**Background**

Crop-spraying contractors treat small and terraced fields that tractors can't enter. They need a battery-powered, six-rotor spraying drone that carries 10 litres. The contractor flies it daily, moves it by van between fields and pays for its own repairs, often after a tip-over. About 400 machines a year are planned. It is a mid-priced working machine: cost matters, but a day lost in season costs more than a spare part.

**Goals**

- Carry 10 L (10 kg) of spray liquid, with the level readable from outside.
- Hover for 0.18 h on one charge with a full load, drawing 3.2 kW.
- Spray at least 2 L/min over a swath of at least 3.5 m.
- Pack down and set up by hand, without tools.
- Change the battery without tools.
- Let a damaged arm, blade or leg be replaced on its own with hand tools.

**Constraints**

- Mass with battery, without liquid: 14.4 kg. Take-off mass must stay below 25 kg for the operator's licence class.
- In flight, no more than 2.2 m across the turning rotors and 750 mm high.
- Packed, no more than 1.0 by 1.0 m in plan. It must stay packed when carried at a tilt of 15 degrees.
- It takes the contractor's existing packs: 44.4 V, 16 Ah, 200 x 160 x 78 mm, 4.2 kg.
- Filling is from a can or hose, through an opening at least 55 mm wide.
- With a full load it withstands 2 g in gusts and pull-ups, and a tail-first touchdown at 2 g.
- It works in spray mist, dust and sun, with pesticide and liquid fertiliser, and is rinsed with water after use.

**Design reasoning**

**What the load asks of six rotors**

I start from take-off mass. The budget is 14.4 kg plus 10 kg of liquid, but my parts add up to an estimated 15.9 kg, so I size for 26 kg. Each rotor then lifts about 42 N in hover and 84 N at 2 g.

With 584 mm propellers each disc has 0.268 m². The ideal hover power is √(42.5³ / (2 × 1.2 × 0.268)) = 345 W per rotor, or 2.1 kW for six. With propeller, motor and controller losses I expect about 3.5 kW.

A 660 mm propeller would save about a ninth of that, but its torque grows with diameter, from an estimated 1.18 N m to 1.33 N m in hover. The 6215 outrunner that I want to buy is rated at 1.3 N m. At double thrust I estimate 2.35 N m against its 2.4 N m peak. Margins of 9 % and 2 % on estimates don't show that the motor fits. Its torque has to be measured at both thrusts, and if it exceeds either rating at the reduced weight, a stronger motor must replace it. The motor drives the propeller directly, without a gearbox.

The motors stand 703 mm from the centre. Each pod leans 4 degrees inward, which leaves about 115 mm between neighbouring rotor discs.

**Two plates, six arms**

At 2 g the thrust bends an arm by 84 N × 571 mm = 48 N m at the outer edge of its seat in the hub. A single 4 mm phenolic plate, about 110 mm wide there, would see 6 × 48,000 / (110 × 16) = 164 MPa, more than I would ask of that laminate. Two plates with 46 mm between them turn the moment into a pull and a push of about 1 kN in their own planes. Both are routed, which needs no tooling at 400 a year.

The arms are 30 x 1 mm tube in 6061-T6. The stress at the seat's edge is 48,000 / 639 = 75 MPa. At the inner cross bolt's hole it is 84 × 409 / 639 = 54 MPa, or about 160 MPa with the hole's threefold peak, against a yield of about 275 MPa. Carbon tube would be stiffer for its weight, but a contractor can see a bent aluminium tube, while a cracked laminate may look sound. A 25 x 1 mm aluminium tube would hold too, at 110 MPa, but would bend 1.8 times as far.

Each arm lies in an extruded saddle under a screwed cap. Holes in the upper plate admit the key, and a 36 mm window gives access to the arm's plug. With the dome off, an arm comes out while the hub stays closed.

**Packing it into a van**

Detachable arms would pack smallest, but they would put six power connectors in the field's dirt every day. I fold the arms sideways instead, at 337 mm from the centre. The pivot pin sits 13 mm beside the tube's axis, so the leads can run through the joint.

The outer arm, 366 mm to its motor, is longer than the distance to the next hinge. Its pod would therefore meet that hinge, and the fold ends at 115 degrees. At 112 degrees the motors stand 415 mm from the centre, and the machine measures about 0.91 by 0.85 m.

The locked joint carries 84 N × 366 mm = 31 N m. An over-centre latch would hold it on one side only. A sleeve on an M40 x 1.5 thread draws the faces together all round. At its thinnest ring, 44 mm outside and 40.4 mm inside, the stress is 31,000 / 2,419 = 13 MPa even if the sleeve carries everything. Ten turns free it, and it then slides back to 46 mm, where the cross bolt's head stops it, so it can't be lost. A coiled spring pin gives the hinge drag, which is meant to keep a folded arm where it is put.

**Pods and propellers**

A year takes 2,400 pods. Each has a deep room for the controller, screw bosses and a tube socket, so I die-cast it and then bore the socket. Milling it from solid would turn most of the metal into chips.

The controller is screwed to the aluminium cover over a thermal pad, and its heat leaves into the rotor's wash without a vent that would admit spray. The phase leads pass a rubber seal, and one 3 mm hole on the low side drains the pod.

The blades are moulded in glass-filled nylon and pivot between two plates, so they fold back for transport and open by spinning. At 5,300 rpm I estimate a pull of 1.6 kN on each root. The 10 mm stainless post sees 1,600 / (10 × 6.5) = 25 MPa of bearing pressure. The nylon beside the hole carries 1,600 / (15.75 × 6.5) = 16 MPa on average; its peak there, with fatigue, heat and moisture, has still to be worked out.

**Liquid below, battery in the tank's back**

A pack on top of the hub would have to be lifted over the arms, and would take the electronics' place. I put it in a trough in the tank's top. It stands between two padded lips under two straps, lifts 11 mm and comes out rearward.

The tank is rotationally moulded in HDPE with a 3.5 mm wall. At 400 a year that mould costs far less than a blow mould, and the process allows the trough, the sump and the forward spout in one piece. The 10 L mark is 381 mm above the ground, below the trough's floor at 405.5 mm. All twelve threaded inserts sit in blind pockets, so no screw pierces the wetted wall.

The diaphragm pump is bought and sits on the front slope. It feeds four drops, under the side and rear pods, with two flat-fan tips each. At 0.18 MPa a tip gives 0.39 × √(0.18 / 0.3) = 0.30 L/min, so eight give 2.4 L/min.

**Landing on its tail**

Four 18 mm legs splay 22 degrees to skids 614 mm apart, and two braces stop them spreading. In a tail-first touchdown at 2 g, each skid takes 255 N at its rear end, 203 mm behind the fitting's face. That is 52 N m, or 311 MPa in a 16 x 1 mm tube. 6061-T6 yields at about 275 MPa, so the skids alone are 7075-T6, which yields at about 500 MPa.

The same case presses 680 N into each rear leg and pulls 430 N on each front one. Only clamped joints resist that pull, so they need a test.

The skid and brace fittings are cast in halves, so they open round a tube that stays in place.

**Wires and assembly**

Each arm carries two power leads and a signal lead inside the tube, with slack for the fold. The drops' hoses run outside, under the arm. At 2 g the pack delivers about 3.5 kW × 2.83 / 44.4 V = 223 A. The anti-spark plug is good for 280 A at peak, and the pack for 320 A.

The lower plate is fitted out first. The arms, built aside with their pods, are then laid in from above, and the upper plate closes the hub. The left legs go in, the tank slides in from the right with its pump and tray, and the right legs are pushed up through their clamps. Braces, skids, drops, dome, propellers and battery follow.

**Check against the brief**

- Payload of 10 L with readable level: met, with a mark for each litre.
- Mass of 14.4 kg: missed, at about 15.9 kg. 1.8 kg must go. The tank's wall and the fold joints can't yield that much alone, so the hub, pods and landing gear must get lighter too, and the strength of them all has to be worked out again.
- Take-off below 25 kg: missed with a full tank, at about 26 kg. Filled to the 9 L mark it comes to about 24.9 kg, to be weighed. At 26 − 1.8 = 24.2 kg it would pass with all 10 L.
- 0.18 h at 3.2 kW: missed. Using 80 % of 710 Wh at 3.5 kW gives 9.7 minutes with a full load. At the budgeted mass it would be 0.178 h, and at 24.2 kg 0.568 / (3.5 × (24.2 / 26)^1.5) = 0.181 h, too close to trust until a hover with a full tank is timed.
- Flow of 2 L/min: met by calculation, at 2.4 L/min. Swath of 3.5 m: to be tested.
- Width and height in flight: met, at 1.98 m and, over the satellite antenna, 681 mm.
- Packed plan: met, at about 0.91 by 0.85 m. Staying packed at 15 degrees: to be tested, since it rests on the pin's drag.
- Folding and battery change without tools: met.
- Arm, blade and leg replaced singly: met. A blade lifts off its post once two screws free the bridge.
- Battery fit: met, with 200 mm between the lips' foam pads and 176 mm between the trough's sides. Filling opening: met, at 62 mm.
- 2 g in flight: to be tested. The arm tubes and lock sleeves hold a single pull by calculation, but fatigue at the tubes' bolt holes and the peak stress in the blades' roots aren't worked out yet, and motor torque comes within about 2 % of its peak. At 24.2 kg it falls to 2.19 N m, 9 % under. Tail-first touchdown: to be tested, for the clamps' grip.
- Spray, dust and rinsing: to be tested. The motors are open and rely on enamelled windings.
- Sun, pesticide and liquid fertiliser: not shown. The tank's HDPE and the filler cap's PP must be sunlight-stabilised grades. The liquid runs through anodised aluminium nozzle hangers and bare aluminium nozzle stems, which must change to stainless steel or a resistant plastic unless their resistance is proved. All other wetted parts have to pass a soak test.
- Price: not costed.

Two electrical risks remain. The arms' supplies have no fuses, and the battery plug is the only hard isolator. A crushed lead could start a fire, so each arm needs a fuse that carries 223 / 6 = 37 A and breaks a short on the full pack's 12 × 4.2 = 50.4 V. It must be changed through the arm's window, with the hub closed, so its holder and the leads round the plug have to be laid out anew. Flight with one blown has to be tested.

Hands at the plug are near the rotors, so a safety button blocks the motors on the ground. It sits in the top of the satellite antenna, whose mast stands on an arm's tube and passes the push into it, and it shares the antenna's cable. At switch-on and at each disarming, the flight controller withholds the signal from all six motor controllers. A press of one second frees them, but only 15 s later, so that the hands get clear. If the motors aren't armed within the next 60 s, the block returns, since the hands may go back to the plug without a flight. A contact that is closed from the start frees nothing. While the motors are armed the button has no effect, or a shaken contact would bring the machine down. All this rests on the controller's settings, so it has to be tested with the propellers off.

**Open points**

The fuses, the weight saving and the changes of material aren't in the model that follows yet.

- Fuses: no release without them.
- Safety button: no release until its block, the block's return, its delay and its lack of effect while armed have passed their test.
- Weight: no release until the 1.8 kg are off, with the fuses on board, and the timed hover reaches 0.18 h.
- All else left open above: no release until the sums and the costing are done, the materials settled and the tests passed.

design.py (build123d, millimetres) builds the pieces and their assembly, and ends with product, the parts list, where each made piece names the folder of its shop programs. Its other words: bodies: what moves as one, the first standing still; joins: how the copies of a body hold; joints: a tree, each at 0 in the pose drawn; cables: drawn only; order: each copy with the way it comes from, and how far; show: about six seconds of the product at work; carries: the load of its use; yearly: how many are made in a year; spec: the ratings, loads, sizes and flows of such a product; drives: what moves each axis; tools: tool points with their payload; balances: it walks, flies, swims or balances. Part 1 of 4:

FILE: design.py
"""Six-rotor crop sprayer, 10 litres. It stands on its skids, arms locked, the filler toward +x."""

import math
from collections import defaultdict
from functools import cache

from build123d import *


def sin(angle):
    return math.sin(math.radians(angle))


def cos(angle):
    return math.cos(math.radians(angle))


def tan(angle):
    return math.tan(math.radians(angle))


def polar(radius, angle):
    return radius * cos(angle), radius * sin(angle)


def spun(angle, x, y):
    return x * cos(angle) - y * sin(angle), x * sin(angle) + y * cos(angle)


# ---------------------------------------------------------------- sizes

SIDES = (1, -1)
CUT = Mode.SUBTRACT
PITCH = {3: 0.5, 4: 0.7, 5: 0.8}  # ISO 261 coarse
CLEAR = {3: 3.4, 4: 4.5, 5: 5.5}  # ISO 273 medium

# Arms, in the hexa-X layout
ARM_ANGLES = (30, 90, 150, 210, 270, 330)
ARM_Z = 578
ARM_D, ARM_WALL = 30, 1
ROOT_R, FOLD_R, WALL_R = 99, 337, 667  # from the centre to the tube's root, the fold and the pod's wall
LOCATOR_D, LOCATOR_Z, ROOT_LOCATOR = 3.2, 19.5, -9  # a screw's tip clocks the tube; at the root it stands near the end, where the bending is spent
TUBE_PLAY = 0.15  # in closed sockets, for drawn tube that is 0.1 over size

# Hub
PLATE_T = 4
HUB_GAP = 46
FLOOR_Z, ROOF_Z = ARM_Z - HUB_GAP / 2, ARM_Z + HUB_GAP / 2
BELLY_Z, DECK_Z = FLOOR_Z - PLATE_T, ROOF_Z + PLATE_T
LOWER_PLATE, UPPER_PLATE, PLATE_CORNER = (149, 142), (138, 132), 20  # from the centre to the edge at an arm, and between arms
SADDLE_L, SADDLE_RING, SADDLE_GAP = 33, 18, 1.5
SADDLE_R = ROOT_R + SADDLE_L / 2
POST_Y, POST_W, CAP_SCREW_Y, CAP_LUG, SADDLE_SCREW_X = 28.5, 8, 20.5, 7, 10  # two rows of screws take the arm's bending
CAP_SCREWS, POST_SCREWS = ([(i * SADDLE_SCREW_X, j * y) for i in SIDES for j in SIDES] for y in (CAP_SCREW_Y, POST_Y))
SPACER_D = 6
SPACERS = [polar(75, a) for a in (60, 120, 240, 300)] + [(i * 120, j * 24) for i in SIDES for j in SIDES]
WINDOW_R, WINDOW_D = 72, 36  # a finger reaches each arm's plug
FUSE_WINDOW, FUSE_WINDOW_D = (43, 0), 30  # over both fuses and their plugs
DRIVER_HOLE = 6.5  # an M3 button head passes
CABLE_HOLES, CABLE_HOLE_D = [(-68, 0), (80, 0)], 30  # the supply plug passes
REAR_LEADS, FRONT_LEADS = ((0, 4, 6), (0, -4, 6), (-8, 0, 2)), ((0, -4, 5), (6, 0, 2), (0, 5, 3))  # where each lead pierces its blind grommet, and its diameter
GROMMET_D, GROMMET_NECK = 46, 38
LEAD_TIE_X, LEAD_TIE_Y = -43.5, 9.5  # a tie through the upper plate takes the pull on the supply leads

# Dome
DOME_RIM, DOME_H, DOME_SKIRT, DOME_DRAFT, DOME_T = (147, 140), 103, 40, 3, 1.1
DOME_CROWN = 1.25  # the formed sheet stays this much thicker on top
SEAL_T, SEAL_SQUEEZE, SEAL_OUTSIDE, SEAL_INSIDE = 2, 0.7, (148.5, 141.5), (144.5, 137.5, 50)  # sponge strips bed the rim from arm to arm, and a hand presses the dome onto them
FILLER_W, FILLER_H, GROMMET_GROOVE = GROMMET_NECK + 0.4, 12.5, 3  # a filler shuts each slot under its grommet; the barometer breathes through the arms
DOME_Z = FLOOR_Z + SEAL_T - SEAL_SQUEEZE
DOME_SCREWS = [(60, -20), (120, 20), (240, -20), (300, 20)]  # the side that it faces, and how far off its middle
DOME_SCREW_H, DOME_WASHER_T = 11, 1
BRACKET_T, BRACKET_W, BRACKET_FOOT, BRACKET_H, BRACKET_HOLE = 3, 12, 24, 18, 17
BRACKET_R = DOME_RIM[1] - DOME_T

# Fold joint, along x from the faces that meet
FOLD_OD, FOLD_SEAT, FOLD_BORE, NOSE_D = 34, ARM_D + TUBE_PLAY, 18, 38.2
FOLD_THREAD, FOLD_PITCH, THREAD_X = 40, 1.5, (-24, -11)  # M40 x 1.5
THREAD_UNDER, THREAD_OVER = 0.04, 0.2  # the socket's thread is cut 6g; the sleeve's is cut over size, and is 6H once hard anodised
INNER_END, INNER_SEAT, INNER_BOLT = -51, -12, -43
OUTER_END, OUTER_SEAT, OUTER_BOLT, FLANGE_X = 72, 14, 66, 12
PIN_D, PIN_L, PIN_Y, PIN_SPOT_D, PIN_GRIP = 5, 22, 13, 6, 0.04  # a coiled spring pin presses into fork and tongue, and its drag keeps a folded arm folded
BORE_MOUTH = 1  # chamfered, where the leads bend round the hinge
LUG_L, LUG_Y, NOTCH_L, NOTCH_Y, TONGUE_W, FORK_W, KEY_DEPTH = 5.5, 8, 10, 5, 14, 14.1, 5.7
NOTCH_RELIEF_D = 6  # the cutter runs past the notch's corner
BOLT_D, BOLT_FLAT, BOLT_FLAT_W = 3.2, 16.5, 8
SLEEVE_X, SLEEVE_D, SLEEVE_BAND_D, SLEEVE_BAND = (-26, 17), 44, 47, 12
SLEEVE_BORE, SLEEVE_LIP, SLEEVE_THREAD_L = 38.4, 34.2, 17
SLEEVE_RING, SLEEVE_GROOVE = (FOLD_OD, 1.5), (36.6 / 2, 13.5, 2)  # an O-ring's drag keeps the sleeve from shaking loose
SLEEVE_TRAVEL = OUTER_BOLT - 5.5 / 2 - SLEEVE_X[1]  # until it meets the cross bolt's head
FOLD_RANGE = 115  # until the pod meets the next arm's hinge

# Motor pod, about the motor's axis
POD_R, POD_TOP, POD_RIM, POD_WALL, POD_DECK, POD_DRAFT, POD_LEAN = 36, 18, -16, 2.5, 3.5, 1.5, 4
SOCKET_D, SOCKET_L, SOCKET_SEAT, SOCKET_WAY, SOCKET_WAY_Z, POD_LOCATOR = 35, 46, 3, 23, 1.2, -20
PINCH, PINCH_X, PINCH_H = Pos(-71, -20.5, 2.5), (-4.5, 4.5), 6
POD_SLIT = (Pos(0, 0, PINCH.position.Z), -55, -100, 25.5)
COVER_D, COVER_T, WEEP, WEEP_D = 70, 2.5, (-27.5, 14), 3  # the one opening is a weep hole on the low side, clear of the lamp's flange
COVER_SCREWS = [polar(29.5, a) for a in (45, 135, 225, 315)]
MOTOR_SCREWS = [polar(16, a) for a in (45, 135, 225, 315)]  # 6215 motor: M4 on a 32 circle
ESC_D, ESC_H, ESC_PAD_T, ESC_SCREWS, ESC_THREAD = 58, 10, 0.5, [(0, 22), (0, -22)], 6  # the controller's base is screwed to the cover, which leads its heat into the pod
ESC_Z = POD_RIM + ESC_PAD_T
PHASE_X, PHASE_SLOT, PHASE_LEADS, PHASE_D, PHASE_SEAL_T, PHASE_SQUEEZE = 24, (22, 9), (-6, 0, 6), 3, 3, 0.5  # the motor's plug passes the slot
LAMP_X = -26
SOCKET = Pos(-POD_R, 0, 0) * Rot(0, POD_LEAN, 0)
INNER_TUBE_L = FOLD_R + INNER_SEAT - ROOT_R
OUTER_TUBE_L = WALL_R - SOCKET_SEAT - FOLD_R - OUTER_SEAT

# Motor and propeller
MOTOR_D, MOTOR_H, MOTOR_BOSS, SHAFT_D = 69.4, 25, 31, 8
STATOR_D, STATOR_Z, SLOTS, POLES = 62, (6, 21), 24, 28
BEARING_Z = (2, 14)  # two 698 bearings
PROP_SCREWS = [polar(10, a) for a in (45, 135, 225, 315)]
PROP_R, PROP_PITCH, PIVOT_R, PIVOT_D = 292, 224, 30, 10  # 23 x 8.8 inch
CLAMP_T, BRIDGE_T, CLAMP_D, ROOT_D, ROOT_T, WASHER_T = 3, 2.5, 34, 26, 6.5, 0.5  # the root takes 1.6 kN at full speed
WAVE_D, WAVE_T, WAVE_FREE, WAVE_GAP = (10.5, 20), 0.3, 1.9, 0.7  # a light wave washer presses with 30 N and sets the blade's friction
PIVOT_HEAD, PIVOT_SPIGOT, PIVOT_PRESS, PIVOT_THREAD = (12, 1.2), (6, 2.3), 0.04, 9  # the bridge is screwed down tight on the post's shoulder
BRIDGE_Z = CLAMP_T + ROOT_T + 2 * WASHER_T + WAVE_GAP
BLADE_Z = MOTOR_BOSS + CLAMP_T + WASHER_T + ROOT_T / 2
# From the pivot: chord, leading edge, thickness, share of the helix angle, rise
BLADE_ROWS = [(3, 21, 10.5, 5.9, 0, 0), (12, 23, 11.5, 5.8, 0, 0), (24, 28, 12.5, 5.4, 0.25, 0), (40, 43, 16, 4.9, 0.7, 0.5), (60, 56, 19, 4.5, 0.95, 1.5), (85, 55, 19, 4.2, 1, 3), (115, 49, 17, 3.8, 1, 4.5),
              (150, 42, 15, 3.3, 1, 6.5), (185, 34, 12, 2.8, 1, 8.5), (220, 26, 8, 2.3, 1, 10.5), (245, 18, 4, 1.9, 1, 12), (PROP_R - PIVOT_R, 9, -1, 1.5, 1, 13)]
BLADE_EDGE = 0.9  # blunt edges fill in the mould
ROTOR_ANGLES = (168, 153, 78, 177, 6, 163)
BLADE_RANGE = (-116, 125)  # until the blade meets the plate behind it, or the bridge ahead

# Landing gear
LEG_D, SKID_D, GEAR_WALL = 18, 16, 1
LEG_TOP, LEG_SPLAY, LEG_RAKE = (53, 91), 22, 1.2
SKID_L, FOAM_D, FOAM_L = 566, 34, 200
FOAM_WALL = (FOAM_D - SKID_D + 1) / 2  # the foam is stretched 1 mm over the skid
SKID_Z, BRACE_Z, TANK_CLAMP_Z = FOAM_D / 2, 91, 368
LEG_TILT = math.degrees(math.acos(cos(LEG_SPLAY) * cos(LEG_RAKE)))
FITTING_WALL, EAR_D, EAR_H, TEE_SCREW_OFF, TEE_GAP = 2, 7.6, 5, 2.4, 0.8  # the tees are split in halves
SKID_TEE = dict(run=SKID_D, run_od=23, run_l=30, branch=LEG_D, angle=90 - LEG_RAKE, seat=11, reach=32, collar=27)
BRACE_TEE = dict(run=LEG_D, run_od=23, run_l=34, branch=SKID_D, angle=math.degrees(math.acos(sin(LEG_SPLAY) * cos(LEG_RAKE))), seat=16, reach=36)
LEG_FLANGE, LEG_SEAT, LEG_REACH = (44, 30, 5), 7, 38
LEG_SCREWS = [(1 + i * 16.5, j * 11) for i in SIDES for j in SIDES]
TANK_CLAMP_L, TANK_CLAMP_X, TANK_CLAMP_EAR, TANK_CLAMP_FOOT, TANK_CLAMP_SLIT = 20, 16, 6, 21, 2

# Antenna clamps
MAST_CLAMP_L, MAST_CLAMP_R, MAST_CLAMP_TOP, MAST_X, MAST_SCREW_X, MAST_SCREW_Z = 34, 172, 24, 12, 9, -21.5
MAST_D, MAST_L, MAST_SEAT, MAST_CLAMP_SLIT = 6, 75, 9, 2
MAST_BOSS_W, MAST_SET_Z = 14, 20  # a set screw holds the antenna at its heading

# Tank
TANK_WALL, CHIN_GAP, TROUGH_GAP = 3.5, 0.8, 1.5  # the inserts' heads hold pump and tray off the skin
TANK_FLOOR, TANK_BELT, TANK_TOP, PUMP_SLOPE, TANK_CHIN = 216, 339, 445, 47, 45
BILGE_Y, TANK_BELLY, TANK_WAIST = 54, (127, 275), (134, 314)  # the lower flank is hollow under the belt, and swells again: y and z
TAIL_X, TAIL_Z, TAIL_LEAN = -203, 344, 24
FLUTE_X, FLUTE_W, FLUTE_DEPTH = 2, 44, 14  # a flute stiffens each lower flank
TROUGH_Z, TROUGH_Y, TROUGH_X = 407, 88, 68  # floor, sides and front of the battery's trough
NECK_LEAN = 15
NECK = Pos(223, 0, 481) * Rot(0, NECK_LEAN, 0)
NECK_THREAD, NECK_PITCH, NECK_H, MOUTH_D = 80, 3, 18, 62  # 80 x 3 round thread
NECK_D = NECK_THREAD - 0.6  # play for two moulded threads
SPOUT_D, SPOUT_TOP = 88, -24


def on_flank(x, z):
    """The upper flanks run parallel to the legs."""
    return x, LEG_TOP[1] + (BELLY_Z - z) * tan(LEG_SPLAY) - TANK_CLAMP_FOOT / cos(LEG_SPLAY), z


def on_chin(y, z):
    """The front slope, which carries the pump."""
    return TANK_CHIN + (z - TANK_FLOOR) / tan(PUMP_SLOPE) - CHIN_GAP / sin(PUMP_SLOPE), y, z


def on_tail(y, z):
    """The panel between the belt and the saddle."""
    return TAIL_X + (z - TAIL_Z) * tan(TAIL_LEAN), y, z


def trough(x):
    return [on_flank(x, TANK_TOP), (x, TROUGH_Y + 2, TANK_TOP), (x, TROUGH_Y, TROUGH_Z - TROUGH_GAP)]


def amidships(x, flute=0):
    return [(x, BILGE_Y - flute / 4, TANK_FLOOR), (x, TANK_BELLY[0] - flute, TANK_BELLY[1] + flute / 2), (x, *TANK_WAIST), on_flank(x, TANK_BELT), *trough(x)]


def oval(front, rear, width):
    """A section of the spout, from its front to its rear, each as x and z from the filler's mouth."""
    (a, b), k = [(NECK * Pos(x, 0, z)).position for x, z in (front, rear)], 1 / cos(90 / len(TANK_BLENDS))
    turns = [(n + 0.5) * 180 / len(TANK_BLENDS) for n in range(len(TANK_BLENDS))]
    return [tuple(a + (b - a) * (1 - k * cos(t)) / 2 + Vector(0, k * sin(t) * width / 2)) for t in turns]


# The left half's lines: bilge, belly, waist, belt, shoulder, the trough's lip and its foot, and how far each is blended to either side
TANK_BLENDS = (8, 18, 10, 6, 7, 6, 4)
# Sections from the tail to the filler: how far each is blended, and its corners on those lines
TANK_ROWS = [
    (8, [on_tail(60, 363), on_tail(78, 363), on_tail(87, 365), on_tail(91, 369), on_tail(88, 374), on_tail(70, 375), on_tail(40, 375)]),
    (8, [on_tail(82, 344), on_tail(104, 344), on_tail(115, 347), on_tail(121, 355), on_tail(118, 394), on_tail(84, 391), on_tail(44, 389)]),  # tail
    (16, [(-138, 86, 274), (-150, 110, 296), (-162, 124, 324), (-174, 142, 346), (-160, 132, 413), (-157, 102, 406), (-150, 62, 399)]),  # saddle
    (10, [(-70, 50, TANK_FLOOR), (-106, *TANK_BELLY), (-122, *TANK_WAIST), on_flank(-134, TANK_BELT), (-126, 140, TANK_TOP), (-122, 112, TANK_TOP), (-124, TROUGH_Y, TROUGH_Z - TROUGH_GAP)]),  # its horns, behind the legs
    (10, [(-44, BILGE_Y, TANK_FLOOR), (-60, *TANK_BELLY), (-68, *TANK_WAIST), on_flank(-76, TANK_BELT), *trough(-68)]),
    (5, amidships(FLUTE_X - FLUTE_W / 2)),
    (5, amidships(FLUTE_X, FLUTE_DEPTH)),
    (5, amidships(FLUTE_X + FLUTE_W / 2)),
    (7, [on_chin(BILGE_Y, TANK_FLOOR), (62, *TANK_BELLY), (66, *TANK_WAIST), on_flank(72, TANK_BELT), *trough(60)[:2], trough(TROUGH_X)[-1]]),
    (9, [on_chin(56, 256), (88, 106, 284), (96, 123, 314), (102, 143, 340), (88, 105, TANK_TOP), (77, 79, 448), (TROUGH_X + 3, 50, 450)]),  # the trough's front wall
    (16, [on_chin(54, 318), (138, 68, 329), (141, 73, 344), (142, 74, 362), (132, 58, 446), (129, 39, 456), (128, 14, 458)]),  # the spout's root
    (20, [(205, 18, 370), (202, 42, 376), (196, 52, 394), (188, 54, 415), (174, 49, 446), (165, 31, 460), (163, 11, 462)]),
    (20, oval((46, -52), (-47, -28), SPOUT_D + 4)),
    (20, oval((SPOUT_D / 2, SPOUT_TOP), (-SPOUT_D / 2, SPOUT_TOP), SPOUT_D)),
    (20, oval((SPOUT_D / 2 - 8, SPOUT_TOP + 9), (8 - SPOUT_D / 2, SPOUT_TOP + 9), SPOUT_D - 16)),  # its shoulder runs into the neck
]
LITRE_Z, TICK_X, TICK_L, TICK_DEPTH = (262, 283, 300, 314, 327, 338, 349, 359, 370, 381), -26, {5: 16, 10: 24}, 0.4  # a tick for each litre on the left side; the longest is the full mark
SUMP_X, SUMP_D, SUMP_Z, OUTLET_D, OUTLET_PITCH, OUTLET_Z, DRAIN_D = -8, 50, 203, 36, 3, 190, 20
PUMP_SCREWS, PUMP_HOLE = [(x, j * 31) for x in (72, 112) for j in SIDES], 6  # wide holes take up the scatter of the tank's shrinkage
WIDE_WASHER = (4.3, 12, 1.6)  # DIN 7349 M4, thick enough to bridge a wide hole
PUMP_AXIS, PUMP_PORT, ELBOW_Y = 29, 34, 42
PUMP = Location(Plane((TANK_CHIN, 0, TANK_FLOOR), x_dir=(cos(PUMP_SLOPE), 0, sin(PUMP_SLOPE)), z_dir=(sin(PUMP_SLOPE), 0, -cos(PUMP_SLOPE))))
INSERT = {4: (5.6, 9.5), 5: (6.4, 11)}  # headed heat-set inserts, each in a blind pocket, so that the wall stays whole: its hole and its length
INSERT_HEAD, POCKET_SEAT, POCKET_OVER, POCKET_STOCK = (10, 1.5), 12, 2, 0.3  # a pin cores each pocket and its seat, and a drill sizes it
CAP_D, CAP_SKIRT, CAP_T, CAP_RIBS, GASKET_T, GASKET_SQUEEZE, VENT_D = 86, 19, 2.5, 12, 2, 0.3, 8

# Battery
BATTERY, BATTERY_X = (200, 160, 78), -45
TRAY_T, TRAY_LIFT, PAD_T, STRAP_W, STRAP_T, STRAP_X = 1.5, 3, 6, 25, 1.4, 45
LIP_PAD_L, LIP_PAD_T = 150, 2
TRAY_L, TRAY_W, TRAY_LIP, TRAY_CORNER = BATTERY[0] + 2 * LIP_PAD_T, BATTERY[1] + 6, 10, 5  # the pack stands between two padded lips, which reach this far up it
TRAY_SCREWS, TRAY_HOLE = [(i * 66, j * 55) for i in SIDES for j in SIDES], 7  # wide holes, as in the pump's foot
BATTERY_Z = TROUGH_Z + TRAY_LIFT + TRAY_T + PAD_T
MAIN_PLUG, LEAD_GAP = Pos(-200, -72, 420), 6

# Spray line
HOSE_D, SUCTION_D = 8, 12
HANGER_D, HANGER_TIP, HANGER_L, PORT_Z, PORT_FLAT, PORT_FLAT_W = 20, 16, 32, 17, 7.5, 14
STEM_D, STEM_L, STEM_THREAD, STEM_PITCH, STEM_END, STEM_BORE = 12, 36, 8, 1, 11, 4  # M8 x 1 ends
HANGER_SCREWS = [(0, 6), (0, -6)]  # two, so that the drop can't turn
STEM_FLATS, STEM_NUT, STEM_AIM = (10, 8), (13, 4), 1  # the nozzle body is aimed within one turn, and locked by a nut
STEM_RING, STEM_NECK, GLAND_D, GLAND_L = (6.5, 1.5), 6.6, 9, 2  # an O-ring in each thread relief, squeezed by a fifth
TIP_Z, TIP_ANGLE, TIP_OUT = -47, 42, 15
NOZZLES = {90: 130, 150: 120, 210: 175, 270: 95}  # the arms that carry one, and where its anti-drip valve points
MANIFOLD, MANIFOLD_PORTS, MANIFOLD_SCREWS = (-114, 0), (90, 150, 210, 270, 325), [(-14, 0), (14, 0)]
HOSE_TIES = (250, 500)

# Electronics
BOARD_R, BOARD_T, BOARD_LIFT = 45, 1.6, 8
BOARD_Z = FLOOR_Z + BOARD_LIFT + BOARD_T
BOARD_SCREWS = [polar(43, a) for a in (60, 120, 240, 300)]
XT60_R, XT60_PINS, XT60_LEGS, XT30_PINS = 32, 7.2, (6, 13.5), 5  # AMASS XT60PW and XT30UPB
XT30_AT, FUSE_X = [(41, -5.7), (41, 5.7)], 30.5
MAIN_PADS = [(-19, 7), (-19, -7)]
CONTROLLER, POWER_MODULE, RECEIVER, MODULE_X, DAMPER = (54, 40, 15), (52, 34, 14), (46, 28, 13), 92, (40, 26, 3)


# ---------------------------------------------------------------- features

def face(points):
    return Face(Wire.make_polygon(points))


def turn(profile, mode=Mode.ADD, at=Location()):
    """Revolves a profile of (radius, z) about the z of at."""
    revolve(at * face([(r, 0, z) for r, z in profile]), Axis(at), mode=mode)


def turn_x(profile, mode=Mode.ADD):
    """Revolves a profile of (radius, x) about X."""
    revolve(face([(x, r, 0) for r, x in profile]), Axis.X, mode=mode)


def rod(start, end, d, mode=Mode.ADD):
    way = Vector(end) - Vector(start)
    add(Solid.make_cylinder(d / 2, way.length, Plane(start, z_dir=way)), mode=mode)


def block(x, y, z, mode=Mode.ADD):
    add(Solid.make_box(abs(x[1] - x[0]), abs(y[1] - y[0]), abs(z[1] - z[0]), Plane((min(x), min(y), min(z)))), mode=mode)


def drill_depth(size, depth):
    return depth + 3 * PITCH[size]


def tapped(at, along, size, depth):
    """A blind thread, the core hole under it and the drill's point."""
    core, full = (size - PITCH[size]) / 2, drill_depth(size, depth)
    turn([(0, 0), (size / 2, 0), (size / 2, depth), (core, depth), (core, full), (0, full + core / tan(59))], CUT, Location(Plane(at, z_dir=along)))


def point(frame, x=0, y=0, z=0):
    return (frame * Pos(x, y, z)).position


def way(frame, x=0, y=0, z=0):
    return (point(frame, x, y, z) - frame.position).normalized()


def tube(d, wall, length, holes=()):
    """Along x from 0; holes are (x, diameter, through both walls or the top only)."""
    with BuildPart() as part:
        with BuildSketch(Plane.YZ):
            Circle(d / 2)
            Circle(d / 2 - wall, mode=CUT)
        extrude(amount=length)
        for x, hole, through in holes:
            rod((x, 0, d), (x, 0, -d if through else 0), hole, CUT)
    return part.part


def leg_way(sx, sy):
    return Vector(sx * sin(LEG_RAKE), sy * sin(LEG_SPLAY) * cos(LEG_RAKE), -cos(LEG_SPLAY) * cos(LEG_RAKE))


def leg_point(sx, sy, z):
    return Vector(sx * LEG_TOP[0], sy * LEG_TOP[1], BELLY_Z) + leg_way(sx, sy) * ((BELLY_Z - z) / cos(LEG_TILT))


def frame_xy(origin, x_dir, toward):
    return Location(Plane(origin, x_dir=x_dir, z_dir=Vector(x_dir).cross(Vector(toward))))


def leg_socket_frame(sx, sy):
    down = leg_way(sx, sy)
    return frame_xy(leg_point(sx, sy, BELLY_Z), (down.X, down.Y, 0), (0, 0, 1))


def tank_clamp_frame(sx, sy):
    out = Vector(0, sy * cos(LEG_SPLAY), sin(LEG_SPLAY))
    return frame_xy(leg_point(sx, sy, TANK_CLAMP_Z), out.cross(leg_way(sx, sy)) * (sx * sy), out)


LEGS = [(sx, sy) for sy in SIDES for sx in SIDES]
LEG_L = (BELLY_Z - SKID_Z) / cos(LEG_TILT) - LEG_SEAT - SKID_TEE["seat"]
BRACE_L = 2 * (leg_point(1, 1, BRACE_Z).Y - BRACE_TEE["seat"])


# ---------------------------------------------------------------- hub

def hub_outline(at_arm, between, corner=PLATE_CORNER):
    with BuildSketch() as outline:
        RegularPolygon(at_arm, 6, major_radius=False)
        RegularPolygon(between, 6, major_radius=False, rotation=30, mode=Mode.INTERSECT)
        fillet(outline.vertices(), corner)
    return outline.sketch


SADDLE_HOLES = [spun(a, SADDLE_R + x, y) for a in ARM_ANGLES for x, y in POST_SCREWS]
LEG_HOLES = [tuple(point(leg_socket_frame(*leg), x, 0, z))[:2] for leg in LEGS for x, z in LEG_SCREWS]
BRACKET_HOLES = [spun(a, BRACKET_R - BRACKET_HOLE, y) for a, y in DOME_SCREWS]
MANIFOLD_HOLES = [(MANIFOLD[0] + x, MANIFOLD[1] + y) for x, y in MANIFOLD_SCREWS]
# Key and driver reach each root cap's screws through the upper plate, so that an arm is changed with the hub closed
KEY_HOLES = [spun(a, SADDLE_R + x, y) for a in ARM_ANGLES for x, y in CAP_SCREWS]
LOWER_HOLES = {CLEAR[3]: SPACERS + BOARD_SCREWS + LEG_HOLES + BRACKET_HOLES + MANIFOLD_HOLES, CLEAR[4]: SADDLE_HOLES}
UPPER_HOLES = {CLEAR[3]: SPACERS + [(LEAD_TIE_X, j * LEAD_TIE_Y) for j in SIDES], CLEAR[4]: SADDLE_HOLES + KEY_HOLES, DRIVER_HOLE: [polar(SADDLE_R + ROOT_LOCATOR, a) for a in ARM_ANGLES]}
WINDOWS = [polar(WINDOW_R, a) for a in ARM_ANGLES]


def hub_plate(size, holes):
    with BuildPart() as part:
        extrude(hub_outline(*size), PLATE_T)
        for d, places in holes.items():
            with Locations(*places):
                Hole(d / 2)
    return part.part


@cache
def make_lower_plate():
    return hub_plate(LOWER_PLATE, {**LOWER_HOLES, CABLE_HOLE_D: CABLE_HOLES})


@cache
def make_upper_plate():
    return hub_plate(UPPER_PLATE, {**UPPER_HOLES, WINDOW_D: WINDOWS, FUSE_WINDOW_D: [FUSE_WINDOW]})


def saddle_section():
    with BuildSketch() as section:
        Circle(SADDLE_RING)
        with Locations((0, -5)):
            Rectangle(2 * POST_Y, 10)
        with Locations((0, -SADDLE_GAP / 2)):
            Rectangle(80, 40, align=(Align.CENTER, Align.MIN), mode=CUT)
        with Locations((POST_Y, 0), (-POST_Y, 0)):
            Rectangle(POST_W, HUB_GAP)
        with Locations((POST_Y + POST_W / 2, 0), (-POST_Y - POST_W / 2, 0)):
            RectangleRounded(7, 19, 3, mode=CUT)
        Circle(ARM_D / 2, mode=CUT)
    return section.sketch


SADDLE_TAPS = [((x, y, k * HUB_GAP / 2), (0, 0, -k), 4, 8.5) for x, y in POST_SCREWS for k in SIDES]


@cache
def make_root_saddle():
    with BuildPart() as part:
        extrude(Plane.YZ * saddle_section(), SADDLE_L / 2, both=True)
        for hole in SADDLE_TAPS:
            tapped(*hole)
        for x, y in CAP_SCREWS:
            rod((x, y, 0), (x, y, -11), 4, CUT)
    return part.part


def cap_section():
    with BuildSketch() as section:
        Circle(SADDLE_RING)
        Rectangle(2 * POST_Y - POST_W - 1, 2 * CAP_LUG)
        Rectangle(9, 2 * LOCATOR_Z)
        Circle(ARM_D / 2, mode=CUT)
        with Locations((0, SADDLE_GAP / 2)):
            Rectangle(80, 40, align=(Align.CENTER, Align.MAX), mode=CUT)
    return section.sketch


@cache
def make_root_cap():
    with BuildPart() as part:
        extrude(Plane.YZ * cap_section(), SADDLE_L / 2, both=True)
        with Locations(*CAP_SCREWS):
            Hole(CLEAR[4] / 2)
        with Locations((ROOT_LOCATOR, 0)):
            Hole(3 / 2)
    return part.part


SPACER_THREAD = 7


@cache
def make_hub_spacer():
    with BuildPart() as part:
        Cylinder(SPACER_D / 2, HUB_GAP)
        chamfer(part.edges().filter_by(GeomType.CIRCLE), 0.4)
        for k in SIDES:
            tapped((0, 0, k * HUB_GAP / 2), (0, 0, -k), 3, SPACER_THREAD)
    return part.part


def dome_radius(angle):
    """The rim: a hexagon with blunt, softly rounded corners."""
    return sum((max(cos(angle - a), 0) / DOME_RIM[a % 60 == 0]) ** 50 for a in range(0, 360, 30)) ** (-1 / 50)


def dome_body(wall=0.0, below=2):
    """A drafted skirt under an elliptical crown, in which the hexagon fades into a circle."""
    mean, crown = sum(DOME_RIM) / 2, DOME_H - DOME_SKIRT
    shoulder = mean - DOME_SKIRT * tan(DOME_DRAFT)
    rows = [(mean - z * tan(DOME_DRAFT) - wall, z, 1) for z in range(-below, DOME_SKIRT - 1, 8)]
    for t in (6, 13, 21, 30, 39, 48, 57, 65, 73, 81):
        out = Vector(crown * cos(t), shoulder * sin(t)).normalized()
        rows.append(((shoulder - crown * sin(t) * tan(DOME_DRAFT)) * cos(t) - wall * out.X, DOME_SKIRT + crown * sin(t) - wall * DOME_CROWN * out.Y, cos(t) ** 3))
    angles = [k * 7.5 for k in range(48)]
    rings = [Edge.make_spline([Vector(*polar(r + hexagon * (dome_radius(a) - mean), a), z) for a in angles], periodic=True, parameters=list(range(49))) for r, z, hexagon in rows]
    return Solid.make_loft([Wire([ring]) for ring in rings])


DOME_SCREW_FRAMES = [Rot(0, 0, a) * Pos(DOME_RIM[1] - DOME_SCREW_H * tan(DOME_DRAFT), y, DOME_SCREW_H) * Rot(0, 90 - DOME_DRAFT, 0) for a, y in DOME_SCREWS]


@cache
def make_dome():
    with BuildPart() as part:
        add(dome_body())
        add(dome_body(DOME_T), mode=CUT)
        split(bisect_by=Plane.XY)
        with BuildSketch(Plane.YZ.offset(DOME_RIM[0] - 20)) as slot:
            with Locations((0, ARM_Z - DOME_Z - 20)):
                SlotCenterToCenter(40, GROMMET_NECK, rotation=90)
        notch = extrude(amount=30, mode=Mode.PRIVATE)
        add([Rot(0, 0, a) * notch for a in ARM_ANGLES], mode=CUT)
        for at in DOME_SCREW_FRAMES:
            rod(point(at, z=3), point(at, z=-4), CLEAR[3], CUT)
    return part.part


BRACKET_SCREW = Pos(-DOME_SCREW_H * tan(DOME_DRAFT), 0, DOME_Z - FLOOR_Z + DOME_SCREW_H) * Rot(0, 90 - DOME_DRAFT, 0)
BRACKET_HEEL = (DOME_Z - FLOOR_Z) * tan(DOME_DRAFT)


@cache
def make_dome_bracket():
    lean = Vector(-sin(DOME_DRAFT), cos(DOME_DRAFT))
    with BuildPart() as part:
        with BuildSketch(Plane.XZ) as section:
            tip = Vector(BRACKET_HEEL, 0) + lean * BRACKET_H
            knee = (BRACKET_HEEL - BRACKET_T * tan(45 + DOME_DRAFT / 2), BRACKET_T)
            Polygon((-BRACKET_FOOT, 0), (BRACKET_HEEL, 0), tip, tip - Vector(lean.Y, -lean.X) * BRACKET_T, knee, (-BRACKET_FOOT, BRACKET_T), align=None)
            fillet(section.vertices().sort_by_distance((*knee, 0))[0], BRACKET_T)
            fillet(section.vertices().sort_by_distance((BRACKET_HEEL + 1, -1, 0))[0], 2 * BRACKET_T)
        extrude(amount=BRACKET_W / 2, both=True)
        rod((-BRACKET_HOLE, 0, 0), (-BRACKET_HOLE, 0, BRACKET_T), 3, CUT)
        rod(point(BRACKET_SCREW, z=1), point(BRACKET_SCREW, z=-BRACKET_T - 1), 3, CUT)
    return part.part


def seal_outline():
    """Under the rim between two arms, from filler to filler."""
    outside, inside, apex = hub_outline(*SEAL_OUTSIDE), hub_outline(*SEAL_INSIDE), FILLER_W / 2 / sin(30)
    with BuildSketch() as outline:
        Polygon((apex, 0), (apex + 200, -200 * tan(30)), (apex + 200, 200 * tan(30)), align=None)
        add(outside, mode=Mode.INTERSECT)
        add(inside, mode=CUT)
    return outline.sketch


@cache
def make_dome_seal():
    with BuildPart() as part:
        extrude(seal_outline(), SEAL_T, dir=(0, 0, 1))
    return part.part


def filler_outline():
    with BuildSketch() as outline:
        Rectangle(FILLER_W, FILLER_H, align=(Align.CENTER, Align.MIN))
        with Locations((0, HUB_GAP / 2)):
            Circle(GROMMET_NECK / 2, mode=CUT)
    return outline.sketch


@cache
def make_slot_filler():
    with BuildPart() as part:
        extrude(filler_outline(), GROMMET_GROOVE)
    return part.part


# ---------------------------------------------------------------- arms

INNER_TUBE_HOLES = [(SADDLE_L / 2 + ROOT_LOCATOR, LOCATOR_D, False), (FOLD_R + INNER_BOLT - ROOT_R, BOLT_D, True)]
OUTER_TUBE_HOLES = [(OUTER_BOLT - OUTER_SEAT, BOLT_D, True), (OUTER_TUBE_L + SOCKET_SEAT + POD_LOCATOR, LOCATOR_D, False)]


@cache
def make_inner_tube():
    return tube(ARM_D, ARM_WALL, INNER_TUBE_L, INNER_TUBE_HOLES)


@cache
def make_outer_tube():
    return tube(ARM_D, ARM_WALL, OUTER_TUBE_L, OUTER_TUBE_HOLES)


# Turned outlines as (radius, x), from the tube's end to the hinge's
INNER_OUTSIDE = [(FOLD_OD / 2 - 0.5, INNER_END), (FOLD_OD / 2, INNER_END + 0.5), (FOLD_OD / 2, THREAD_X[0]), (FOLD_THREAD / 2 - 1, THREAD_X[0]), (FOLD_THREAD / 2, THREAD_X[0] + 1),
                 (FOLD_THREAD / 2, THREAD_X[1] - 0.9), (NOSE_D / 2, THREAD_X[1]), (NOSE_D / 2, LUG_L - 2), (NOSE_D / 2 - 2, LUG_L)]
INNER_INSIDE = [(FOLD_SEAT / 2 + 0.5, INNER_END), (FOLD_SEAT / 2, INNER_END + 0.5), (FOLD_SEAT / 2, INNER_SEAT), (FOLD_BORE / 2 + 1, INNER_SEAT), (FOLD_BORE / 2, INNER_SEAT + 1),
                (FOLD_BORE / 2, -BORE_MOUTH), (FOLD_BORE / 2 + BORE_MOUTH, 0), (FOLD_BORE / 2 + BORE_MOUTH, LUG_L)]
OUTER_OUTSIDE = [(FOLD_OD / 2 - 0.5, OUTER_END), (FOLD_OD / 2, OUTER_END - 0.5), (FOLD_OD / 2, FLANGE_X), (NOSE_D / 2, FLANGE_X), (NOSE_D / 2, 2 - LUG_L), (NOSE_D / 2 - 2, -LUG_L)]
OUTER_INSIDE = [(FOLD_SEAT / 2 + 0.5, OUTER_END), (FOLD_SEAT / 2, OUTER_END - 0.5), (FOLD_SEAT / 2, OUTER_SEAT), (FOLD_BORE / 2 + 1, OUTER_SEAT), (FOLD_BORE / 2, OUTER_SEAT - 1),
                (FOLD_BORE / 2, BORE_MOUTH - LUG_L), (FOLD_BORE / 2 + BORE_MOUTH, -LUG_L)]


def cross_bolt_seats(x):
    for k in SIDES:
        block((x - BOLT_FLAT_W / 2, x + BOLT_FLAT_W / 2), (-10, 10), (k * BOLT_FLAT, k * 20), CUT)
    rod((x, 0, 20), (x, 0, -20), BOLT_D, CUT)


@cache
def make_inner_socket():
    with BuildPart() as part:
        turn_x(INNER_OUTSIDE + INNER_INSIDE[::-1])
        block((0, LUG_L), (-20, LUG_Y), (-20, 20), CUT)
        block((-KEY_DEPTH, LUG_L), (-20, 0), (-FORK_W / 2, FORK_W / 2), CUT)
        block((-NOTCH_L, LUG_L), (0, 20), (-FORK_W / 2, FORK_W / 2), CUT)
        rod((0, PIN_Y, PIN_L / 2), (0, PIN_Y, 20), PIN_SPOT_D, CUT)
        rod((0, PIN_Y, -20), (0, PIN_Y, 20), PIN_D, CUT)
        cross_bolt_seats(INNER_BOLT)
    return part.part


@cache
def make_outer_socket():
    with BuildPart() as part:
        turn_x(OUTER_OUTSIDE + OUTER_INSIDE[::-1])
        for k in SIDES:
            block((-LUG_L, 0), (-20, 20), (k * TONGUE_W / 2, k * 20), CUT)
            block((0, NOTCH_L), (NOTCH_Y, 20), (k * TONGUE_W / 2, k * 20), CUT)
            z = k * (TONGUE_W + NOTCH_RELIEF_D) / 2
            rod((0, NOTCH_Y, z), (NOTCH_L, NOTCH_Y, z), NOTCH_RELIEF_D, CUT)
        rod((0, PIN_Y, -20), (0, PIN_Y, 20), PIN_D, CUT)
        cross_bolt_seats(OUTER_BOLT)
    return part.part


SLEEVE_OUTSIDE = [(SLEEVE_BAND_D / 2 - 1, SLEEVE_X[0]), (SLEEVE_BAND_D / 2, SLEEVE_X[0] + 1), (SLEEVE_BAND_D / 2, SLEEVE_X[0] + SLEEVE_BAND), (SLEEVE_D / 2, SLEEVE_X[0] + SLEEVE_BAND + 3),
                  (SLEEVE_D / 2, SLEEVE_X[1] - 2), (SLEEVE_D / 2 - 2, SLEEVE_X[1])]
SLEEVE_RELIEF = (FOLD_THREAD / 2 + 0.2, SLEEVE_X[0] + SLEEVE_THREAD_L, 3)


@cache
def make_lock_sleeve():
    r, x, width = SLEEVE_RELIEF
    inside = [(FOLD_THREAD / 2 + 0.3, SLEEVE_X[0]), (FOLD_THREAD / 2, SLEEVE_X[0] + 0.3), (FOLD_THREAD / 2, x), (r, x), (r, x + width), (SLEEVE_BORE / 2, x + width),
              (SLEEVE_BORE / 2, FLANGE_X), (SLEEVE_LIP / 2 + 0.5, FLANGE_X), (SLEEVE_LIP / 2, FLANGE_X + 0.5), (SLEEVE_LIP / 2, SLEEVE_X[1])]
    with BuildPart() as part:
        turn_x(SLEEVE_OUTSIDE + inside[::-1])
        r, x, width = SLEEVE_GROOVE
        rod((x, 0, 0), (x + width, 0, 0), 2 * r, CUT)
    return part.part


def mast_clamp_section(slit=MAST_CLAMP_SLIT):
    with BuildSketch() as section:
        Circle(ARM_D / 2 + 2.5)
        with Locations((0, MAST_CLAMP_TOP - 6)):
            RectangleRounded(MAST_BOSS_W, 12, 1)
        with Locations((0, MAST_SCREW_Z + 2)):
            RectangleRounded(2 * EAR_H, 13, 1)
        Circle(ARM_D / 2, mode=CUT)
        if slit:
            Rectangle(slit, 40, align=(Align.CENTER, Align.MAX), mode=CUT)
    return section.sketch


@cache
def make_mast_clamp():
    with BuildPart() as part:
        extrude(Plane.YZ * mast_clamp_section(), MAST_CLAMP_L / 2, both=True)
        rod((MAST_X, 0, MAST_CLAMP_TOP), (MAST_X, 0, 0), MAST_D + 0.1, CUT)
        rod((MAST_X, 0, MAST_SET_Z), (MAST_X, -MAST_BOSS_W / 2, MAST_SET_Z), 3, CUT)
        for i in SIDES:
            rod((i * MAST_SCREW_X, 0, MAST_SCREW_Z), (i * MAST_SCREW_X, -EAR_H, MAST_SCREW_Z), CLEAR[3], CUT)
            rod((i * MAST_SCREW_X, 0, MAST_SCREW_Z), (i * MAST_SCREW_X, EAR_H, MAST_SCREW_Z), 3, CUT)
    return part.part


@cache
def make_antenna_mast():
    with BuildPart() as part:
        with BuildSketch():
            Circle(MAST_D / 2)
        extrude(amount=MAST_L)
    return part.part


# ---------------------------------------------------------------- pods and propellers

POD_CEILING = POD_TOP - POD_DECK
POD_TAPS = [((x, y, POD_RIM), (0, 0, 1), 3, 7) for x, y in COVER_SCREWS]


def pod_room():
    """The hollow for the controller; the cover's bosses are tied to its wall."""
    rim, depth = POD_R - POD_WALL - 0.4, POD_CEILING - POD_RIM
    with BuildPart() as part:
        turn([(0, POD_RIM), (rim, POD_RIM), (rim - depth * tan(1), POD_CEILING), (0, POD_CEILING)])
        fillet(part.edges().group_by(Axis.Z)[-1], 1.5)
        for x, y in COVER_SCREWS:
            with BuildSketch(Plane.XY.offset(POD_RIM)):
                SlotCenterPoint((x * 1.1, y * 1.1), (x, y), 6)
            extrude(amount=depth, taper=-0.7, mode=CUT)
    return part.part


def pinch_slit(at, start, end, reach):
    """A wedge in the parting plane on the -y side of at, which the slide's blade forms."""
    section = face([(start, -reach, 0.9), (end, -reach, 1.6), (end, -reach, -1.6), (start, -reach, -0.9)])
    return at * Solid.extrude(section, (0, reach, 0))


def pod_bore():
    """The tube's socket, and the cable way behind it."""
    r = (ARM_D + TUBE_PLAY) / 2
    with BuildPart() as part:
        turn([(0, -SOCKET_L), (r + 0.6, -SOCKET_L), (r, 0.6 - SOCKET_L), (r, -SOCKET_SEAT), (0, -SOCKET_SEAT)], at=SOCKET * Rot(0, 90, 0))
        add(pod_cable_way())
    return part.part


def pod_cable_way():
    return Solid.make_cone(SOCKET_WAY / 2, SOCKET_WAY / 2 - 0.4, 14, Plane((-POD_R - SOCKET_SEAT - 2, 0, SOCKET_WAY_Z), z_dir=(1, 0, 0)))


def pod_casting(core):
    along, room = SOCKET * Rot(0, 90, 0), pod_room()
    with BuildPart() as part:
        turn([(0, POD_RIM), (POD_R + POD_RIM * tan(POD_DRAFT), POD_RIM), (POD_R, 0), (POD_R - POD_TOP * tan(POD_DRAFT), POD_TOP), (0, POD_TOP)])
        chamfer(part.edges().group_by(Axis.Z)[0], 0.5)
        fillet(part.edges().group_by(Axis.Z)[-1], 1)
        turn([(0, -SOCKET_L), (SOCKET_D / 2, -SOCKET_L), (SOCKET_D / 2, 0), (SOCKET_D / 2 - 2.5, 6), (0, 6)], at=along)
        with BuildSketch(PINCH):
            with Locations((0, 2)):
                RectangleRounded(PINCH_X[1] - PINCH_X[0] + 9, 13, 3)
        extrude(amount=PINCH_H, both=True, taper=2)
        turn([(0, 14), (4.5, 14), (4, LOCATOR_Z), (0, LOCATOR_Z)], at=SOCKET * Pos(POD_LOCATOR, 0, 0))
        block((-COVER_D / 2 - 0.5, POD_R), (-POD_R, POD_R), (POD_RIM, POD_RIM - 5), CUT)
        add(room, mode=CUT)
        block((POD_R - 1, POD_R), (-5, 5), (-1.1, 1.1))  # the gate's land
        add(core, mode=CUT)
        add(pinch_slit(*POD_SLIT), mode=CUT)
        extrude(pod_openings(), POD_DECK, mode=CUT, taper=-1)
    return part.part


def pod_openings():
    with BuildSketch(Plane.XY.offset(POD_CEILING)) as openings:
        with Locations(*MOTOR_SCREWS):
            Circle(CLEAR[4] / 2)
        with Locations((PHASE_X, 0)):
            SlotOverall(*PHASE_SLOT, rotation=90)
    return openings.sketch


@cache
def make_motor_pod():
    casting = pod_casting(pod_bore())
    with BuildPart() as part:
        add(casting)
        for x in PINCH_X:
            rod(point(PINCH, x), point(PINCH, x, 0, PINCH_H + 1), CLEAR[3], CUT)
            rod(point(PINCH, x), point(PINCH, x, 0, -PINCH_H - 1), 3, CUT)
        rod(point(SOCKET, POD_LOCATOR), point(SOCKET, POD_LOCATOR, 0, LOCATOR_Z + 1), 3, CUT)
        for hole in POD_TAPS:
            tapped(*hole)
    return part.part


LAMP_THREAD, LAMP_PITCH, LAMP_STEM = 6, 0.75, 7
SUNK_HEAD = 6.72  # ISO 10642 M3


def cover_outline():
    with BuildSketch() as outline:
        Circle(COVER_D / 2)
        for d, places in ((CLEAR[3], COVER_SCREWS + ESC_SCREWS), (LAMP_THREAD + 0.4, [(LAMP_X, 0)]), (WEEP_D, [WEEP])):
            with Locations(*places):
                Circle(d / 2, mode=CUT)
    return outline.sketch


@cache
def make_pod_cover():
    with BuildPart() as part:
        extrude(cover_outline(), COVER_T)
        with Locations(*[(x, y, COVER_T) for x, y in HANGER_SCREWS]):
            CounterSinkHole(CLEAR[3] / 2, SUNK_HEAD / 2, counter_sink_angle=90)
    return part.part


def controller_outline(screw_d):
    """The controller's base and the pad under it; both clear the pod's bosses and the lamp's nut."""
    with BuildSketch() as outline:
        Circle(ESC_D / 2)
        for d, places in ((10, COVER_SCREWS), (14, [(LAMP_X, 0)]), (screw_d, ESC_SCREWS)):
            if d:
                with Locations(*places):
                    Circle(d / 2, mode=CUT)
    return outline.sketch


@cache
def make_thermal_pad():
    with BuildPart() as part:
        extrude(controller_outline(CLEAR[3]), ESC_PAD_T)
    return part.part

def phase_seal_outline():
    with BuildSketch() as outline:
        SlotOverall(*[size + 2 * PHASE_SQUEEZE for size in PHASE_SLOT], rotation=90)
        with Locations(*[(0, y) for y in PHASE_LEADS]):
            Circle(PHASE_D / 2, mode=CUT)
    return outline.sketch


@cache
def make_phase_seal():
    with BuildPart() as part:
        extrude(phase_seal_outline(), PHASE_SEAL_T)
    return part.part


def clamp_outline(screw_d, pivot_d, pilot_d):
    """A lozenge with round ends, for both plates of the propeller clamp."""
    flank = math.degrees(math.acos((CLAMP_D - ROOT_D) / 2 / PIVOT_R))
    (x0, y0), (x1, y1) = polar(CLAMP_D / 2, flank), polar(ROOT_D / 2, flank)
    with BuildSketch() as outline:
        with BuildLine():
            ThreePointArc((-x0, y0), (0, CLAMP_D / 2), (x0, y0))
            Line((x0, y0), (PIVOT_R + x1, y1))
            ThreePointArc((PIVOT_R + x1, y1), (PIVOT_R + ROOT_D / 2, 0), (PIVOT_R + x1, -y1))
            Line((PIVOT_R + x1, -y1), (x0, -y0))
            ThreePointArc((x0, -y0), (0, -CLAMP_D / 2), (-x0, -y0))
            Line((-x0, -y0), (-PIVOT_R - x1, -y1))
            ThreePointArc((-PIVOT_R - x1, -y1), (-PIVOT_R - ROOT_D / 2, 0), (-PIVOT_R - x1, y1))
            Line((-PIVOT_R - x1, y1), (-x0, y0))
        make_face()
        with Locations(*PROP_SCREWS):
            Circle(screw_d / 2, mode=CUT)
        for d, places in ((pivot_d, [(PIVOT_R, 0), (-PIVOT_R, 0)]), (pilot_d, [(0, 0)])):
            if d:
                with Locations(*places):
                    Circle(d / 2, mode=CUT)
    return outline.sketch


@cache
def make_propeller_plate():
    with BuildPart() as part:
        extrude(clamp_outline(CLEAR[3], PIVOT_D, SHAFT_D), CLAMP_T, dir=(0, 0, 1))
    return part.part


@cache
def make_propeller_bridge():
    with BuildPart() as part:
        extrude(clamp_outline(DRIVER_HOLE, PIVOT_SPIGOT[0], 0), BRIDGE_T, dir=(0, 0, 1))
    return part.part


# From the spigot's end down to the head, which lies under the plate at z = 0
PIVOT_TOP = BRIDGE_Z + PIVOT_SPIGOT[1]
PIVOT_OUTSIDE = [(PIVOT_SPIGOT[0] / 2 - 0.3, PIVOT_TOP), (PIVOT_SPIGOT[0] / 2 - 0.02, PIVOT_TOP - 0.28), (PIVOT_SPIGOT[0] / 2 - 0.02, BRIDGE_Z), (PIVOT_D / 2 - 0.2, BRIDGE_Z),
                 ((PIVOT_D + PIVOT_PRESS) / 2, BRIDGE_Z - 0.5), ((PIVOT_D + PIVOT_PRESS) / 2, 0), (PIVOT_HEAD[0] / 2, 0), (PIVOT_HEAD[0] / 2, -PIVOT_HEAD[1])]


@cache
def make_pivot_post():
    with BuildPart() as part:
        turn([(0, PIVOT_TOP), *PIVOT_OUTSIDE, (0, -PIVOT_HEAD[1])])
        tapped((0, 0, PIVOT_TOP), (0, 0, -1), 4, PIVOT_THREAD)
    return part.part


def aerofoil(row, hand):
    """Upper and lower points of one cambered section, from the leading edge back."""
    x, chord, lead, thick, share, rise = row
    angle = share * math.degrees(math.atan(PROP_PITCH / (2 * math.pi * (x + PIVOT_R))))
    skins = []
    for side in SIDES:
        points = []
        for u in (0, 0.04, 0.12, 0.3, 0.5, 0.7, 0.88, 1):
            wing, root = 2.6 * math.sqrt(u) * (1 - u), (4 * u * (1 - u)) ** 0.3
            half = BLADE_EDGE / 2 + (thick - BLADE_EDGE) / 2 * (share * wing + (1 - share) * root)
            y = (lead - u * chord) * cos(angle)
            points.append(Vector(x, hand * y, rise + y * tan(angle) + share * 0.14 * chord * u * (1 - u) + side * half))
        skins.append(points)
    return skins


def blade(hand):
    wires = []
    for row in BLADE_ROWS:
        upper, lower = aerofoil(row, hand)
        skins = [Edge.make_spline(points, parameters=list(range(8))) for points in (upper, lower[::-1])]
        wires.append(Wire([skins[0], Edge.make_line(upper[-1], lower[-1]), skins[1], Edge.make_line(lower[0], upper[0])]))
    with BuildPart() as part:
        turn([(0, -ROOT_T / 2), (ROOT_D / 2 - 0.1, -ROOT_T / 2), (ROOT_D / 2, 0), (ROOT_D / 2 - 0.1, ROOT_T / 2), (0, ROOT_T / 2)])
        add(Solid.make_loft(wires))
        block((-ROOT_D / 2, 1 - ROOT_D / 2), (-1.2, 1.2), (-1.2, 1.2))  # the gate's land
        Hole((PIVOT_D + 0.25) / 2)
    return part.part


@cache
def make_blade_ccw():
    return blade(1)


@cache
def make_blade_cw():
    return blade(-1)


# ---------------------------------------------------------------- landing gear

@cache
def make_leg():
    return tube(LEG_D, GEAR_WALL, LEG_L)


@cache
def make_skid():
    return tube(SKID_D, GEAR_WALL, SKID_L)


@cache
def make_brace():
    return tube(SKID_D, GEAR_WALL, BRACE_L)


@cache
def make_skid_sleeve():
    return tube(FOAM_D, FOAM_WALL, FOAM_L)


def socket_core(at, bore, seat, reach, start, stock=0.0):
    """A tube's socket along the x of at, with its lead-in and its stop; with stock, the drafted core that casts it."""
    mouth, foot = bore / 2 - stock / 2, bore / 2 - stock * 1.5
    profile = [(0, start), (bore / 2 - 2.3, start), (bore / 2 - 2, seat - 2 / tan(59)), (foot, seat - (bore / 2 - foot) / tan(59)), (mouth, reach - 0.5 - stock / 2), (bore / 2 + 0.5, reach), (0, reach)]
    return Solid.revolve(at * face([(x, r, 0) for r, x in profile]), 360, Axis(at * Rot(0, 90, 0)))


def tee_ears(size):
    """Each ear's root and its screw: one in each crotch, which grips both tubes, and a pair on the branch's collar."""
    y, angle, off = size["run_od"] / 2 + TEE_SCREW_OFF, size["angle"], size["branch"] / 2 + FITTING_WALL + TEE_SCREW_OFF
    ears = [((x * 0.7, y * 0.7), (x, y)) for x in (y / tan(angle) + j * off / sin(angle) for j in SIDES)]
    if "collar" in size:
        ears += [(spun(angle, size["collar"], j * off * 0.7), spun(angle, size["collar"], j * off)) for j in SIDES]
    return ears


def tee_screws(size):
    return [screw for _, screw in tee_ears(size)]


def tee_grooves(size):
    r, end = size["run"] / 2, size["run_l"] / 2
    with BuildPart() as part:
        turn_x([(0, end + 8), (r + 0.5, end + 8), (r + 0.5, end), (r, end - 0.5), (r, 0.5 - end), (r + 0.5, -end), (r + 0.5, -end - 8), (0, -end - 8)])
        add(socket_core(Rot(0, 0, size["angle"]), size["branch"], size["seat"], size["reach"], 0))
    return part.part


def tee_shell(size, side):
    """The upper (1) or lower (-1) half of a split tee, as it is cast."""
    grooves, end, r, b = tee_grooves(size), size["run_l"] / 2, size["run_od"] / 2, size["branch"] / 2 + FITTING_WALL
    with BuildPart() as part:
        turn_x([(0, end), (size["run"] / 2 + 0.5, end), (r, end - 0.7), (r, 0.7 - end), (size["run"] / 2 + 0.5, -end), (0, -end)])
        turn([(0, 0), (b, 0), (b, size["reach"] - 0.5), (size["branch"] / 2 + 0.5, size["reach"]), (0, size["reach"])], at=Rot(0, 0, size["angle"]) * Rot(0, 90, 0))
        for root, screw in tee_ears(size):
            with BuildSketch() as ear:
                SlotCenterPoint(root, screw, EAR_D)
            extrude(ear.sketch, EAR_H, dir=(0, 0, side), taper=3)
        add(grooves, mode=CUT)
        block((-50, 50), (-50, 50), (side * TEE_GAP / 2, -side * 20), CUT)
    return part.part


def tee(size, side, screw_d):
    shell = tee_shell(size, side)
    with BuildPart() as part:
        add(shell)
        for x, y in tee_screws(size):
            rod((x, y, 0), (x, y, side * (EAR_H + 0.1)), screw_d, CUT)
    return part.part


@cache
def make_skid_tee():
    return tee(SKID_TEE, -1, 3)


@cache
def make_skid_tee_cap():
    return tee(SKID_TEE, 1, CLEAR[3])


@cache
def make_brace_tee():
    return tee(BRACE_TEE, -1, 3)


@cache
def make_brace_tee_cap():
    return tee(BRACE_TEE, 1, CLEAR[3])


LEG_AXIS = Rot(0, 0, LEG_TILT - 90)
LEG_PINCH, LEG_SLIT = LEG_AXIS * Pos(LEG_REACH - 5, -LEG_D / 2 - 3.8, 0), (LEG_AXIS, 16, LEG_REACH + 20, 17)


def leg_socket(stock=0.0):
    """The flange lies under y = 0, and the leg leans toward +x."""
    length, width, thick = LEG_FLANGE
    with BuildPart() as part:
        with BuildSketch() as flange:
            lean = tan(LEG_TILT)
            Polygon((-length / 2 - lean, 1), (thick * lean - length / 2, -thick), (length / 2 + thick * lean, -thick), (length / 2 - lean, 1), align=None)
        extrude(amount=width / 2, both=True, taper=1)
        chamfer([edge for level in (0, -1) for edge in part.edges().group_by(Axis.Z)[level].sort_by(SortBy.LENGTH)[:2]], 2)
        rod(point(LEG_AXIS, -6), point(LEG_AXIS, LEG_REACH), LEG_D + 2 * FITTING_WALL)
        block((-30, 30), (0, 20), (-20, 20), CUT)
        with BuildSketch(LEG_PINCH):
            SlotCenterPoint((0, 2.5), (0, 0), EAR_D)
        extrude(amount=EAR_H, both=True, taper=2)
        add(socket_core(LEG_AXIS, LEG_D + TUBE_PLAY, LEG_SEAT, LEG_REACH, -6, stock), mode=CUT)
        add(pinch_slit(*LEG_SLIT), mode=CUT)
        if not stock:
            rod(point(LEG_PINCH), point(LEG_PINCH, z=EAR_H + 0.1), CLEAR[3], CUT)
            rod(point(LEG_PINCH), point(LEG_PINCH, z=-EAR_H - 0.1), 3, CUT)
            for x, z in LEG_SCREWS:
                rod((x, 0, z), (x, -thick, z), 3, CUT)
    return part.part


@cache
def make_leg_socket():
    return leg_socket()


def tank_clamp_section(slit=TANK_CLAMP_SLIT):
    with BuildSketch() as section:
        Circle(LEG_D / 2 + 2.5)
        with Locations((TANK_CLAMP_X, (TANK_CLAMP_EAR - TANK_CLAMP_FOOT) / 2)):
            RectangleRounded(11, TANK_CLAMP_EAR + TANK_CLAMP_FOOT, 1)
        with Locations((TANK_CLAMP_X / 2 + 2, 0)):
            Rectangle(8, 2 * TANK_CLAMP_EAR)
        Circle(LEG_D / 2, mode=CUT)
        if slit:
            Rectangle(30, slit, align=(Align.MIN, Align.CENTER), mode=CUT)
    return section.sketch


@cache
def make_tank_clamp():
    with BuildPart() as part:
        extrude(tank_clamp_section(), TANK_CLAMP_L / 2, both=True)
        rod((TANK_CLAMP_X, 10, 0), (TANK_CLAMP_X, -30, 0), CLEAR[5], CUT)
    return part.part


# ---------------------------------------------------------------- tank

# Where each insert sits, with z pointing out of the tank
TANK_INSERTS = ([(tank_clamp_frame(*leg) * Pos(TANK_CLAMP_X, -TANK_CLAMP_FOOT, 0) * Rot(-90, 0, 0), 5) for leg in LEGS]
                + [(PUMP * Pos(x, y, 0), 4) for x, y in PUMP_SCREWS] + [(Pos(BATTERY_X + x, y, TROUGH_Z), 4) for x, y in TRAY_SCREWS])
